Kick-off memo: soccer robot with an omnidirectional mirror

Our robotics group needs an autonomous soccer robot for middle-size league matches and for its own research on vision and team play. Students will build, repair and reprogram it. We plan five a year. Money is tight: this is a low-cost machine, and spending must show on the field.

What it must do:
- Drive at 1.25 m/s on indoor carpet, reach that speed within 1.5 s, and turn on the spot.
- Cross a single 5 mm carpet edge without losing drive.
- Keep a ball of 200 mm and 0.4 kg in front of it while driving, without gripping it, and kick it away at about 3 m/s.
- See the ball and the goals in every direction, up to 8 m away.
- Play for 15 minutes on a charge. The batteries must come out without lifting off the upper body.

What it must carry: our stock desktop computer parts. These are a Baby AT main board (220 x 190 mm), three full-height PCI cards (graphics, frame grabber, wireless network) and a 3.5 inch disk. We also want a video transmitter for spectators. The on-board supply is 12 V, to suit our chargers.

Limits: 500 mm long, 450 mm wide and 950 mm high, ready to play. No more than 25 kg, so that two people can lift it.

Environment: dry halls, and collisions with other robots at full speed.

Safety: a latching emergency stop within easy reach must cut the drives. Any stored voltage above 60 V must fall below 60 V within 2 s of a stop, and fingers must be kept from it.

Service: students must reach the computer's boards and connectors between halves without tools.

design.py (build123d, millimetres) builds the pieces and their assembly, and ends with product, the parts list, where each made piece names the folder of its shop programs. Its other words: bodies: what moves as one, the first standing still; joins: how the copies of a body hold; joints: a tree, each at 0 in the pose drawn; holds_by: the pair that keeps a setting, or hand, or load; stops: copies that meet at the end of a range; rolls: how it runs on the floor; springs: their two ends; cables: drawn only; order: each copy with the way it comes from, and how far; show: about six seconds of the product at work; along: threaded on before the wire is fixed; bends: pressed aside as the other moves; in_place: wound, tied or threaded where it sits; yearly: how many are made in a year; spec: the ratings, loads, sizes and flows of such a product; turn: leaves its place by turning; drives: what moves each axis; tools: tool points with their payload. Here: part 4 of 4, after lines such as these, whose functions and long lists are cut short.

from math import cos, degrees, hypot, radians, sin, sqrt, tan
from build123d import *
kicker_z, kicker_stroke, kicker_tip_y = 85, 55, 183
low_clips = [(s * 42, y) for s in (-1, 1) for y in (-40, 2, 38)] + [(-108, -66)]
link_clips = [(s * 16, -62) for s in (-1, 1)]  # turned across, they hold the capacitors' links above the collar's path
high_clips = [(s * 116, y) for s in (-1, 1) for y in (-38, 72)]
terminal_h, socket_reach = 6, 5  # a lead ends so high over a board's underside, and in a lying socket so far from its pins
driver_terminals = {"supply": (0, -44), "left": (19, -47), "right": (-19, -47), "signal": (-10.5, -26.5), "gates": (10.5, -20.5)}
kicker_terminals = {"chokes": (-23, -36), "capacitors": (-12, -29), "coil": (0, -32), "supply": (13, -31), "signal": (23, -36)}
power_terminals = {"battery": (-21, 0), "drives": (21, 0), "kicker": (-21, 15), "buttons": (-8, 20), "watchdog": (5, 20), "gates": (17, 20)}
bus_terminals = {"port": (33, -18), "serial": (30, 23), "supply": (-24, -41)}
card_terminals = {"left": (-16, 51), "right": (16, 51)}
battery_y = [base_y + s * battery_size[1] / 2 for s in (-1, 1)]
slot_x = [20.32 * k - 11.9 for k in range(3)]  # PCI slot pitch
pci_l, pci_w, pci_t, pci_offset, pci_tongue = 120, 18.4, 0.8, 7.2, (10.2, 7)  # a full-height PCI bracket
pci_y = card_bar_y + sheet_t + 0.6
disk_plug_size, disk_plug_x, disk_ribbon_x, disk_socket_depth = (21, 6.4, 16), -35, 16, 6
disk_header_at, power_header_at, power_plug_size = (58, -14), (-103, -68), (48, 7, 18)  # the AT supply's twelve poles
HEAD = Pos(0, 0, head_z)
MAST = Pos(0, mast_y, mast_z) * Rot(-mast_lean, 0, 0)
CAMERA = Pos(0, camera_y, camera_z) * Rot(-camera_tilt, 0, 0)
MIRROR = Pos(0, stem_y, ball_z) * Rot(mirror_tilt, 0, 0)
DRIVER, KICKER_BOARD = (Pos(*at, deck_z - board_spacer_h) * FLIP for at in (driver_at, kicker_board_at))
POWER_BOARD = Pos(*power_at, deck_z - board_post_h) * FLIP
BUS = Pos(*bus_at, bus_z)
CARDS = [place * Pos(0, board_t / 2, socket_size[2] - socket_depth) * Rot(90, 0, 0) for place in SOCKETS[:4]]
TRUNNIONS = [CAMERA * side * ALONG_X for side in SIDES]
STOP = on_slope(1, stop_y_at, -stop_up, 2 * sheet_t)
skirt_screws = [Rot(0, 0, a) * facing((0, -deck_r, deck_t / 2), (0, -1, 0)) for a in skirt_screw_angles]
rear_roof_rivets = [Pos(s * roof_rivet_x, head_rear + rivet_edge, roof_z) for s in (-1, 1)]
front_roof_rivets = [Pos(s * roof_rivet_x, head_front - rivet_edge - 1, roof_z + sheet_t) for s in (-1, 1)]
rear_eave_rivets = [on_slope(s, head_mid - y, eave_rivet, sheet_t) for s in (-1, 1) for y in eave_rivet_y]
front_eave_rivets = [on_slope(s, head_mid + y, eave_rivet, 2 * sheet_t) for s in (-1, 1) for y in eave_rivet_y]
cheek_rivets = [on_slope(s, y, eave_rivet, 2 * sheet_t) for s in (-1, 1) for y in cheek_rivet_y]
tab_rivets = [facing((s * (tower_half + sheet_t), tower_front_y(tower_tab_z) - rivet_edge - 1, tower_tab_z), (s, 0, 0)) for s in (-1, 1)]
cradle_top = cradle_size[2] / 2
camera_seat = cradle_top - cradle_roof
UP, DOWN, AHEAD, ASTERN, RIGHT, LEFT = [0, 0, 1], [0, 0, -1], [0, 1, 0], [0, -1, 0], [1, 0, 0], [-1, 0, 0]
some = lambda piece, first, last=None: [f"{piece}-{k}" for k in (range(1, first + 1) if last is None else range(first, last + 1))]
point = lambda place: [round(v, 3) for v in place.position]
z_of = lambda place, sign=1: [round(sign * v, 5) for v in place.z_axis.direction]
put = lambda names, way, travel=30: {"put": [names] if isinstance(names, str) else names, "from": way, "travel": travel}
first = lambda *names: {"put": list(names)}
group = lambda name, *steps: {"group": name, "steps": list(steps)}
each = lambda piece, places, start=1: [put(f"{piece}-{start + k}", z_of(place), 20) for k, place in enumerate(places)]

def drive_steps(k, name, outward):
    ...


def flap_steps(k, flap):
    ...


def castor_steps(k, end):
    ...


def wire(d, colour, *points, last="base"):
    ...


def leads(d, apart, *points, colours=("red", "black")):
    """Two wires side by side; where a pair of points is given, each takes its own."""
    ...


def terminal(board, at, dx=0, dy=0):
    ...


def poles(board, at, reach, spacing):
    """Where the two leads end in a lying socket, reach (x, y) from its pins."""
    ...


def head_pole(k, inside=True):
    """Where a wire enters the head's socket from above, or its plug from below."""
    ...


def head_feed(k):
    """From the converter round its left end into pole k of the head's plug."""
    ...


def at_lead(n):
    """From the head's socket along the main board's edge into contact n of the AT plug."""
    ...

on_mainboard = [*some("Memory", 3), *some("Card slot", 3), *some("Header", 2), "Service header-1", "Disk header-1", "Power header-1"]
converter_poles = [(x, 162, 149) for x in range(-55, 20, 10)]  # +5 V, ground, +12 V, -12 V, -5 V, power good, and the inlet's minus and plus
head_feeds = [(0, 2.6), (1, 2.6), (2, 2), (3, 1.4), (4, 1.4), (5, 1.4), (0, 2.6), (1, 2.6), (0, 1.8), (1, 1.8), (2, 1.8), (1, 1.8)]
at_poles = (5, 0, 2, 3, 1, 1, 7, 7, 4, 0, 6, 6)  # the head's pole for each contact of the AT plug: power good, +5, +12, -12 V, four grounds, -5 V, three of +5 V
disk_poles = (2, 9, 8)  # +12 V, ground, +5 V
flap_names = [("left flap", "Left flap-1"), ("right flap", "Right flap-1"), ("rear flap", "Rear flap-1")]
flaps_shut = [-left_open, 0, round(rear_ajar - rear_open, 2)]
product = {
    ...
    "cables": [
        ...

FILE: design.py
        *leads(2, (2.2, 0, 0), poles(KICKER_BOARD, kicker_terminals["chokes"], (0, -socket_reach), 3)[::-1], (95, 57, 97.3), (91, 48.7, 107.5), (86, 36, 105), (85, 0, 106.5), (87, -42, 104), [(96, -62, 102), (93, -84, 90)], [(103, -70, 100), (97, -112, 85)]),
        wire(2, "yellow", (101, -93, 95), (98, -101, 92), (100, -108, 95)),
        # Signals of the base.
        wire(3, "grey", (113, -46, 70), (110, -56, 72), (98, -66, 78), (94, -90, 94), (92, -103, 108), (91.5, -104, 120), (89, -104, 138), (78, -83, 170), (48, -76, 204), (22, -82, 226), (2, -85, 225), (-6, -85, 214), terminal(CARDS[1], card_terminals["right"])),
        wire(3, "grey", (-113, 46, 70), (-111, 54, 80), (-104, 50, 102), (-90, 40, 107), (-88, 20, 107), (-88, -20, 106), (-92, -54, 100), (-95, -76, 98), (-95, -87, 107), (-95, -88, 124), (-90, -88, 150), (-78, -87, 205), (-66, -86, 224), (-50, -85, 224), (-42, -85, 214),
             terminal(CARDS[1], card_terminals["left"])),
        wire(3.6, "grey", terminal(CARDS[0], card_terminals["left"]), (-42, -69, 214), (-52, -71, 227), (-70, -77, 227), (-83, -84, 206), (-88, -91, 160), (-90.5, -90, 124), (-90, -88, 106), (-86, -74, 102), (-80, -52, 106), (-58, -48, 110), (-48, -45, 109), (-47, -34, 109),
             (-47, 2, 109), (-47, 24, 108), (-47, 38, 108), (-47, 45, 107.5), (-48, 54, 94), (-55, 66, 80), (-63, 86, 79), terminal(DRIVER, driver_terminals["signal"])),
        wire(3, "blue", terminal(CARDS[0], card_terminals["right"]), (-12, -70, 218), (-60, -76, 220), (-98, -104, 170), (-105, -109, 128), (-105, -108, 110), (-101, -96, 102), (-100, -76, 106), (-102, -66, 109), (-102, -59, 109), (-92, -50, 110), (-60, -43, 107), (-42, -48, 109), (-39, -36, 109),
             (-41, 0, 109), (-38, 12, 107), (-28, 17, 104), (0, 17, 102), (30, 17, 106), (36, 30, 108), (37, 42, 108), (42, 48.7, 108.2), (49, 56, 97.5), terminal(KICKER_BOARD, kicker_terminals["signal"], 0, -7)),
        wire(3, "blue", terminal(CARDS[0], card_terminals["right"], 3), (-10, -70, 222), (-62, -80, 224), (-101, -108, 170), (-107, -113, 128), (-107, -112, 108), (-104, -98, 99), (-104, -76, 103), (-104, -64, 109), (-104, -59, 108), (-94, -47, 107), (-62, -46, 105), (-44, -50, 106), (-40, -44, 106), (-40, -35, 106),
             (-40, -20, 90), (-33, -14, 59), (-20, -11, 49), (-7, -13, 51), terminal(POWER_BOARD, power_terminals["watchdog"], 0, 7)),
        *leads(1.8, (2, 0, 0), converter_poles[:2], (-64, 169, 146), (-100, 163, 138), (-113, 130, 131), (-113, 72, 129), (-113, 24, 128), (-113, -38, 129), (-111, -84, 132), (-88, -126, 136), (-64, -142, 158), (-48, -147, 160), terminal(BUS, bus_terminals["supply"])),
        wire(4, "grey", terminal(BUS, bus_terminals["serial"]), (14, -88, 170), (24, -112, 212), (34, -128, 236), (40, -130, 260), (54, -129, 290), (82, -118, 298), (100, -100, 280), (102, -86, 253)),
        # From the converter to the head's plug, and from its socket on.
        *map(head_feed, range(len(head_feeds))), *map(at_lead, range(len(at_poles))),
        *[wire(1.8, colour, head_pole(disk_poles[k]), (-116, 48 + 2 * k, 300), (-92, 56 - 5 * k, 360), (-64, 52 - 3 * k, 408), (-44 + 4 * k, 40, 420), (-40 + 5 * k, 24, 420)) for k, colour in enumerate(("#c8762c", "black", "#8a5a2a"))],
        *leads(1.6, (-1.2, -1.4, 0), [head_pole(10), head_pole(11)], (-112, 62, 296), (-80, 64, 352), (-30, 52, 404), (-5, 35, 434), (-2.4, 32.2, 452), (-2.4, 32.2, 462), (-4, 16, 480), (-12, -24, 484), (-18, -54, 484)),
        *[wire(1.6, colour, head_pole(10 + k), (-110, 58 - 2 * k, 304), (-76, 58 - 2 * k, 368), (-24, 52 - 2 * k, 410), (-1, 36 - 3 * k, 436), (-0.6 * k, 33.6 - 3 * k, 452), (-0.6 * k, 33.6 - 3 * k, 462), (x, 32, 500), (x, 42, 560),
               point(HEAD * CAMERA * Pos(x, 0, -cradle_top)), point(HEAD * CAMERA * Pos(x, 0, camera_seat - 8)), last="camera") for k, (x, colour) in enumerate(((-5, "#3838a0"), (-3, "black")))],
        # Inside the head.
        wire(3, "white", (slot_x[1], 16, 330), (10, 34, 345), (8, 40, 400), (3, 33, 436), (2.6, 31.2, 452), (2.6, 31.2, 462), (2, 34, 500), (0, 44, 560), point(HEAD * CAMERA * Pos(0, 0, -cradle_top)), point(HEAD * CAMERA * Pos(0, 0, camera_seat - 8)), last="camera"),
        wire(3.5, "#b8a8a0", (slot_x[0] + pci_offset, pci_y, 310), (-10, -128, 308), (-44, -134, 312), (-78, -112, 346), (-84, -60, 388), (-74, 0, 404), (-52, 42, 404), (-16, 40, 414), (0, 28, 436), (1.2, 27.2, 452), (1.2, 27.2, 462), (4, 14, 484), (12, -24, 486), (18, -54, 484)),
        wire(1.2, "#7f7cb0", (disk_ribbon_x, 20, 420), (24, 32, 412), (52, 26, 370), (58, -8, 300), (*disk_header_at, 266)),
        *[wire(1.6, colour, (86 + 3 * k, -56, 253), (80 + 2 * k, -74, 292 + 4 * k), (76 + 2 * k, -122, 306 + 4 * k), (98, -142, 298 + 4 * k), (116, -104, 292 + 4 * k), (118, -30, 280 + 3 * k), (104, 56, 276 + 3 * k), *end)
          for k, (colour, end) in enumerate((("#c8762c", [(56, 78, 274), (40, 88.5, 270)]), ("#b04050", [(58, 78, 277), (41.5, 88.5, 272)]),
                                             ("grey", [(56, 68, 312), (24, 80, 370), (8, 96.5, 386)]), ("black", [(58, 68, 315), (26, 80, 372), (9.5, 96.5, 388)])))],
    ],
    "order": [
        first("Deck-1"), put(some("Tee nut", 8), DOWN), put("Arch-1", DOWN), put(some("Arch screw", 2), UP), put(some("Finger", 2), DOWN), put(some("Finger screw", 6), UP, 45),
        put(some("Cable clip", len(low_clips + link_clips)), DOWN), put(some("Cable clip", len(low_clips + link_clips) + 1, len(low_clips + link_clips + high_clips)), UP),
        *drive_steps(1, "left drive", LEFT), *drive_steps(2, "right drive", RIGHT),
        put("Castor block-1", DOWN), put("Castor shim-1", DOWN), *castor_steps(1, "Front"),
        group("coil", first("Bobbin-1"), {"put": ["Kicker coil-1"], "in_place": "wound"}, {"put": some("Coil tie", 2), "in_place": "tied"}), {"put": ["@coil"], "path": [[0, -78, 0], [0, 0, -110]]},
        group("saddles", first("Kicker saddle-1"), put(some("Bracket nut", 5, 6), DOWN, 8), put(some("Strut", 2), ASTERN), put(some("Strut screw", 2), AHEAD),
              group("stop saddle", first("Kicker saddle-2"), put(some("Bracket nut", 7, 8), DOWN, 8)), put("@stop saddle", ASTERN), put(some("Strut screw", 3, 4), ASTERN), put("Shot buffer-1", ASTERN)),
        {"put": ["@saddles"], "path": [[0, -8, 0], [0, 0, -110]]}, put(some("Deck screw", 5, 8), UP),
        put("Return spring-1", ASTERN, 130), group("plunger", first("Kicker core-1"), put("Kicker rod-1", AHEAD)), put("@plunger", AHEAD, 290), put("Collar-1", ASTERN), put("Collar screw-1", ASTERN),
        group("rear block", first("Rear block-1"), put("Buffer-1", AHEAD)), put("@rear block", DOWN, 60), put(some("Deck screw", 11, 12), UP), put(some("Castor washer", 4), UP),
        put("Castor spring-1", DOWN, 45), *castor_steps(2, "Rear"),
        put(some("Cable tie", 4), DOWN), put(some("Tie screw", 4), DOWN, 14), put(some("Capacitor", 2), ASTERN, 110),
        put(some("Choke", 2), DOWN), put(some("Deck screw", 9, 10), UP), put("Terminal strip-1", DOWN), put(some("Strip screw", 2), DOWN),
        put(some("Board spacer", 8), DOWN), put(["Motor driver-1", "Kicker controller-1"], DOWN), put(some("Board screw", 4), DOWN),
        put(some("Guard spacer", 4), DOWN), put("Kicker guard-1", DOWN, 40), put(some("Guard screw", 4), DOWN, 50),
        put(some("Board post", 4), DOWN), put(some("Post screw", 4), UP), put("Power board-1", DOWN), put(some("Power board screw", 4), DOWN),
        put("Switch panel-1", UP), put(some("Panel screw", 2), UP), put(["Start button-1", *some("Fuse holder", 2)], RIGHT, 40), put(some("Panel nut", 2, 4), LEFT, 35),
        put("Main switch-1", LEFT), put("Panel nut-1", RIGHT), put(some("Battery cleat", 2), UP), put(some("Cleat screw", 4), UP, 35), put("Battery bed-1", UP), put(some("Bed screw", 2), UP),
        put("Cleat pad-1", AHEAD), put("Cleat pad-2", ASTERN),
        group("bus", first("Bus board-1"), put(some("Card socket", 5), UP)), put(some("Board spacer", 9, 12), UP), put("@bus", UP), put(some("Board screw", 5, 8), UP),
        put([f"{card} card-1" for card in ("Motor", "Encoder", "Connection", "Fault")], UP), put("Card keeper-1", LEFT, 8), put(some("Keeper screw", 2), UP),
        put(some("Side frame", 2), UP), put(some("Frame screw", 4), UP, 20), put("Converter-1", AHEAD, 40), put(some("Converter screw", 4), UP, 15),
        *[group(f"battery {k}", first(f"Battery-{k}"), put(some("Tab boot", 2 * k - 1, 2 * k), LEFT, 15), put([f"Battery socket-{k}", f"Pull loop-{k}"], RIGHT)) for k in (1, 2)],
        {"put": ["@battery 1"], "path": [[0, battery_y[1] - battery_y[0], 0], [250, 0, 0]]}, put("@battery 2", RIGHT, 250),
        put(some("Battery strap", 2), UP, 110), put(some("Frame screw", 5, 8), UP, 20), put(some("Battery plug", 2), DOWN, 10),
        group("head", first("Tray-1"), put("Head socket-1", DOWN), put(some("Head nut", 2), UP), put(some("Standoff", 4), DOWN),
              group("card bar", first("Card bar-1"), put(some("Card nut", 3), DOWN, 8)), put("@card bar", UP), put(some("Bar rivet", 2), UP, 8),
              group("computer", first("Mainboard-1"), put([*on_mainboard, "Processor cooler-1"], UP)), put("@computer", UP), put(some("Mainboard screw", 4), UP), put(some("Expansion card", 3), UP), put(some("Card screw", 3), UP),
              put(["Power plug-1", "Disk ribbon plug-2"], UP, 10),
              group("shell", first("Roof-1"), put("Disk bracket-1", DOWN), group("plinth", first("Plinth-1"), put(some("Plinth nut", 2), DOWN, 8)), put("@plinth", UP),
                    put(some("Plinth rivet", 4) + some("Bracket rivet", 2), UP, 8), put("Grommet-1", UP),
                    group("rear frame", first("Rear frame-1"), put(some("Shell nut", 5, 8), UP, 8), put(some("Flap bumper", 2), ASTERN)), put("@rear frame", DOWN, 50), *each("Frame rivet", rear_roof_rivets + rear_eave_rivets),
                    group("front panel", first("Front panel-1"), put(some("Shell nut", 4) + some("Head nut", 3, 4), UP, 8), put(["Fan-1", "Speaker-1"], ASTERN, 50), put("Fan guard-1", AHEAD), put(some("Fan screw", 4), AHEAD)),
                    put("@front panel", DOWN, 50),
                    group("stop", first("Right cheek-1"), put(["Stop switch-1", "Stop button-1"], z_of(STOP), 45), put("Stop nut-1", z_of(STOP, -1), 45)),
                    group("tower", first("Tower front-1"), put("Left cheek-1", LEFT), put("@stop", RIGHT, 60), *each("Cheek rivet", tab_rivets, 5)), put("@tower", UP),
                    *each("Tower rivet", front_roof_rivets + front_eave_rivets), *each("Cheek rivet", cheek_rivets),
                    put("Disk-1", DOWN, 200), put(some("Disk screw", 2), LEFT, 10), put(some("Disk screw", 3, 4), RIGHT, 10), put(["Disk plug-1", "Disk ribbon plug-1"], AHEAD, 10),
                    *[step for k, (_, flap) in enumerate(flap_names) for step in flap_steps(k, flap)],
                    put("Transmitter-1", UP), put(some("Transmitter screw", 2), UP, 40), group("aerial", first("Aerial-1"), put("Aerial nut-1", DOWN, 15)), put("@aerial", UP)),
              put("@shell", UP, 130), put(some("Shell screw", 8), DOWN),
              *[step for k in range(1, 5) for step in (group(f"foot {k}", first(f"Head foot-{k}"), put(f"Foot nut-{k}", RIGHT if k % 2 else LEFT, 8)), put(f"@foot {k}", DOWN))], put(some("Head bolt", 4), DOWN, 12)),
        put("@head", UP, 50), put(["Foot screw-1", "Foot screw-3"], LEFT), put(["Foot screw-2", "Foot screw-4"], RIGHT), put("Head plug-1", DOWN, 12),
        group("camera", first("Camera cradle-1"), *each("Cradle insert", TRUNNIONS), put("Camera-1", z_of(CAMERA, -1), 70), put(some("Camera screw", 2), z_of(CAMERA, -1), 45)), put("@camera", UP, 80),
        *[step for k, way in ((1, LEFT), (2, RIGHT)) for step in (
            group(f"disc {k}", first(f"Pivot disc-{k}"), put(f"Stop pin-{k}", way), put(f"Friction washer-{k}", [-v for v in way])), put(f"@disc {k}", way), put(f"Pivot screw-{k}", way))],
        put("Mast-1", z_of(MAST), 80), put(some("Mast block", 2), z_of(MAST), 80), put(some("Mast screw", 2), LEFT, 70), put(some("Mast nut", 2), RIGHT), put("Tube plug-1", z_of(MAST)),
        put("Arm-1", AHEAD), put("Gusset-1", LEFT), put("Gusset-2", RIGHT), put(some("Gusset screw", 5), LEFT), put(some("Gusset nut", 5), RIGHT),
        group("mirror", first("Mirror shell-1"), put(some("Socket insert", 2), z_of(MIRROR)), put("Mirror glass-1", z_of(MIRROR, -1)),
              group("stem", first("Stem ball-1"), put("Stem-1", UP)), put("@stem", z_of(MIRROR)), put("Socket cap-1", UP, 95), put(some("Socket screw", 2), z_of(MIRROR), 14),
              put("Stem nut-1", UP, 70), put("Marker plate-1", UP, 70), put("Stem nut-2", UP, 70), put("Stem nut-3", UP, 45), put("Stem washer-1", UP, 45)),
        put("@mirror", DOWN, 36), put("Stem washer-2", UP), put("Stem nut-4", UP),
        {"put": ["Port ribbon-1", *some("Port plug", 2)], "in_place": "threaded"}, {"put": ["Loose ribbon-1", *some("Loose plug", 2)], "in_place": "threaded"}, put("Skirt-1", DOWN, 130),
        *each("Skirt screw", skirt_screws), {"put": ["Service ribbon-1", "Service plug-1", "Keyboard plug-1"], "in_place": "threaded"}, put("Charging plug-1", UP),
    ],
    "show": [
        {"move": {"roll": 450}, "seconds": 1.8}, {"move": {"kicker": kicker_stroke}, "seconds": 0.3}, {"move": {"kicker": 0}, "seconds": 0.6},
        {"move": {"front swivel": 180, "rear swivel": 180, "roll": 0}, "seconds": 1.5}, {"move": {"camera tilt": 12, "mirror.tilt": 15, "right flap": 120, "rear flap": flaps_shut[2]}, "seconds": 1.5},
    ],
    "spec": {"grams": 20000, "volts": 12},
}
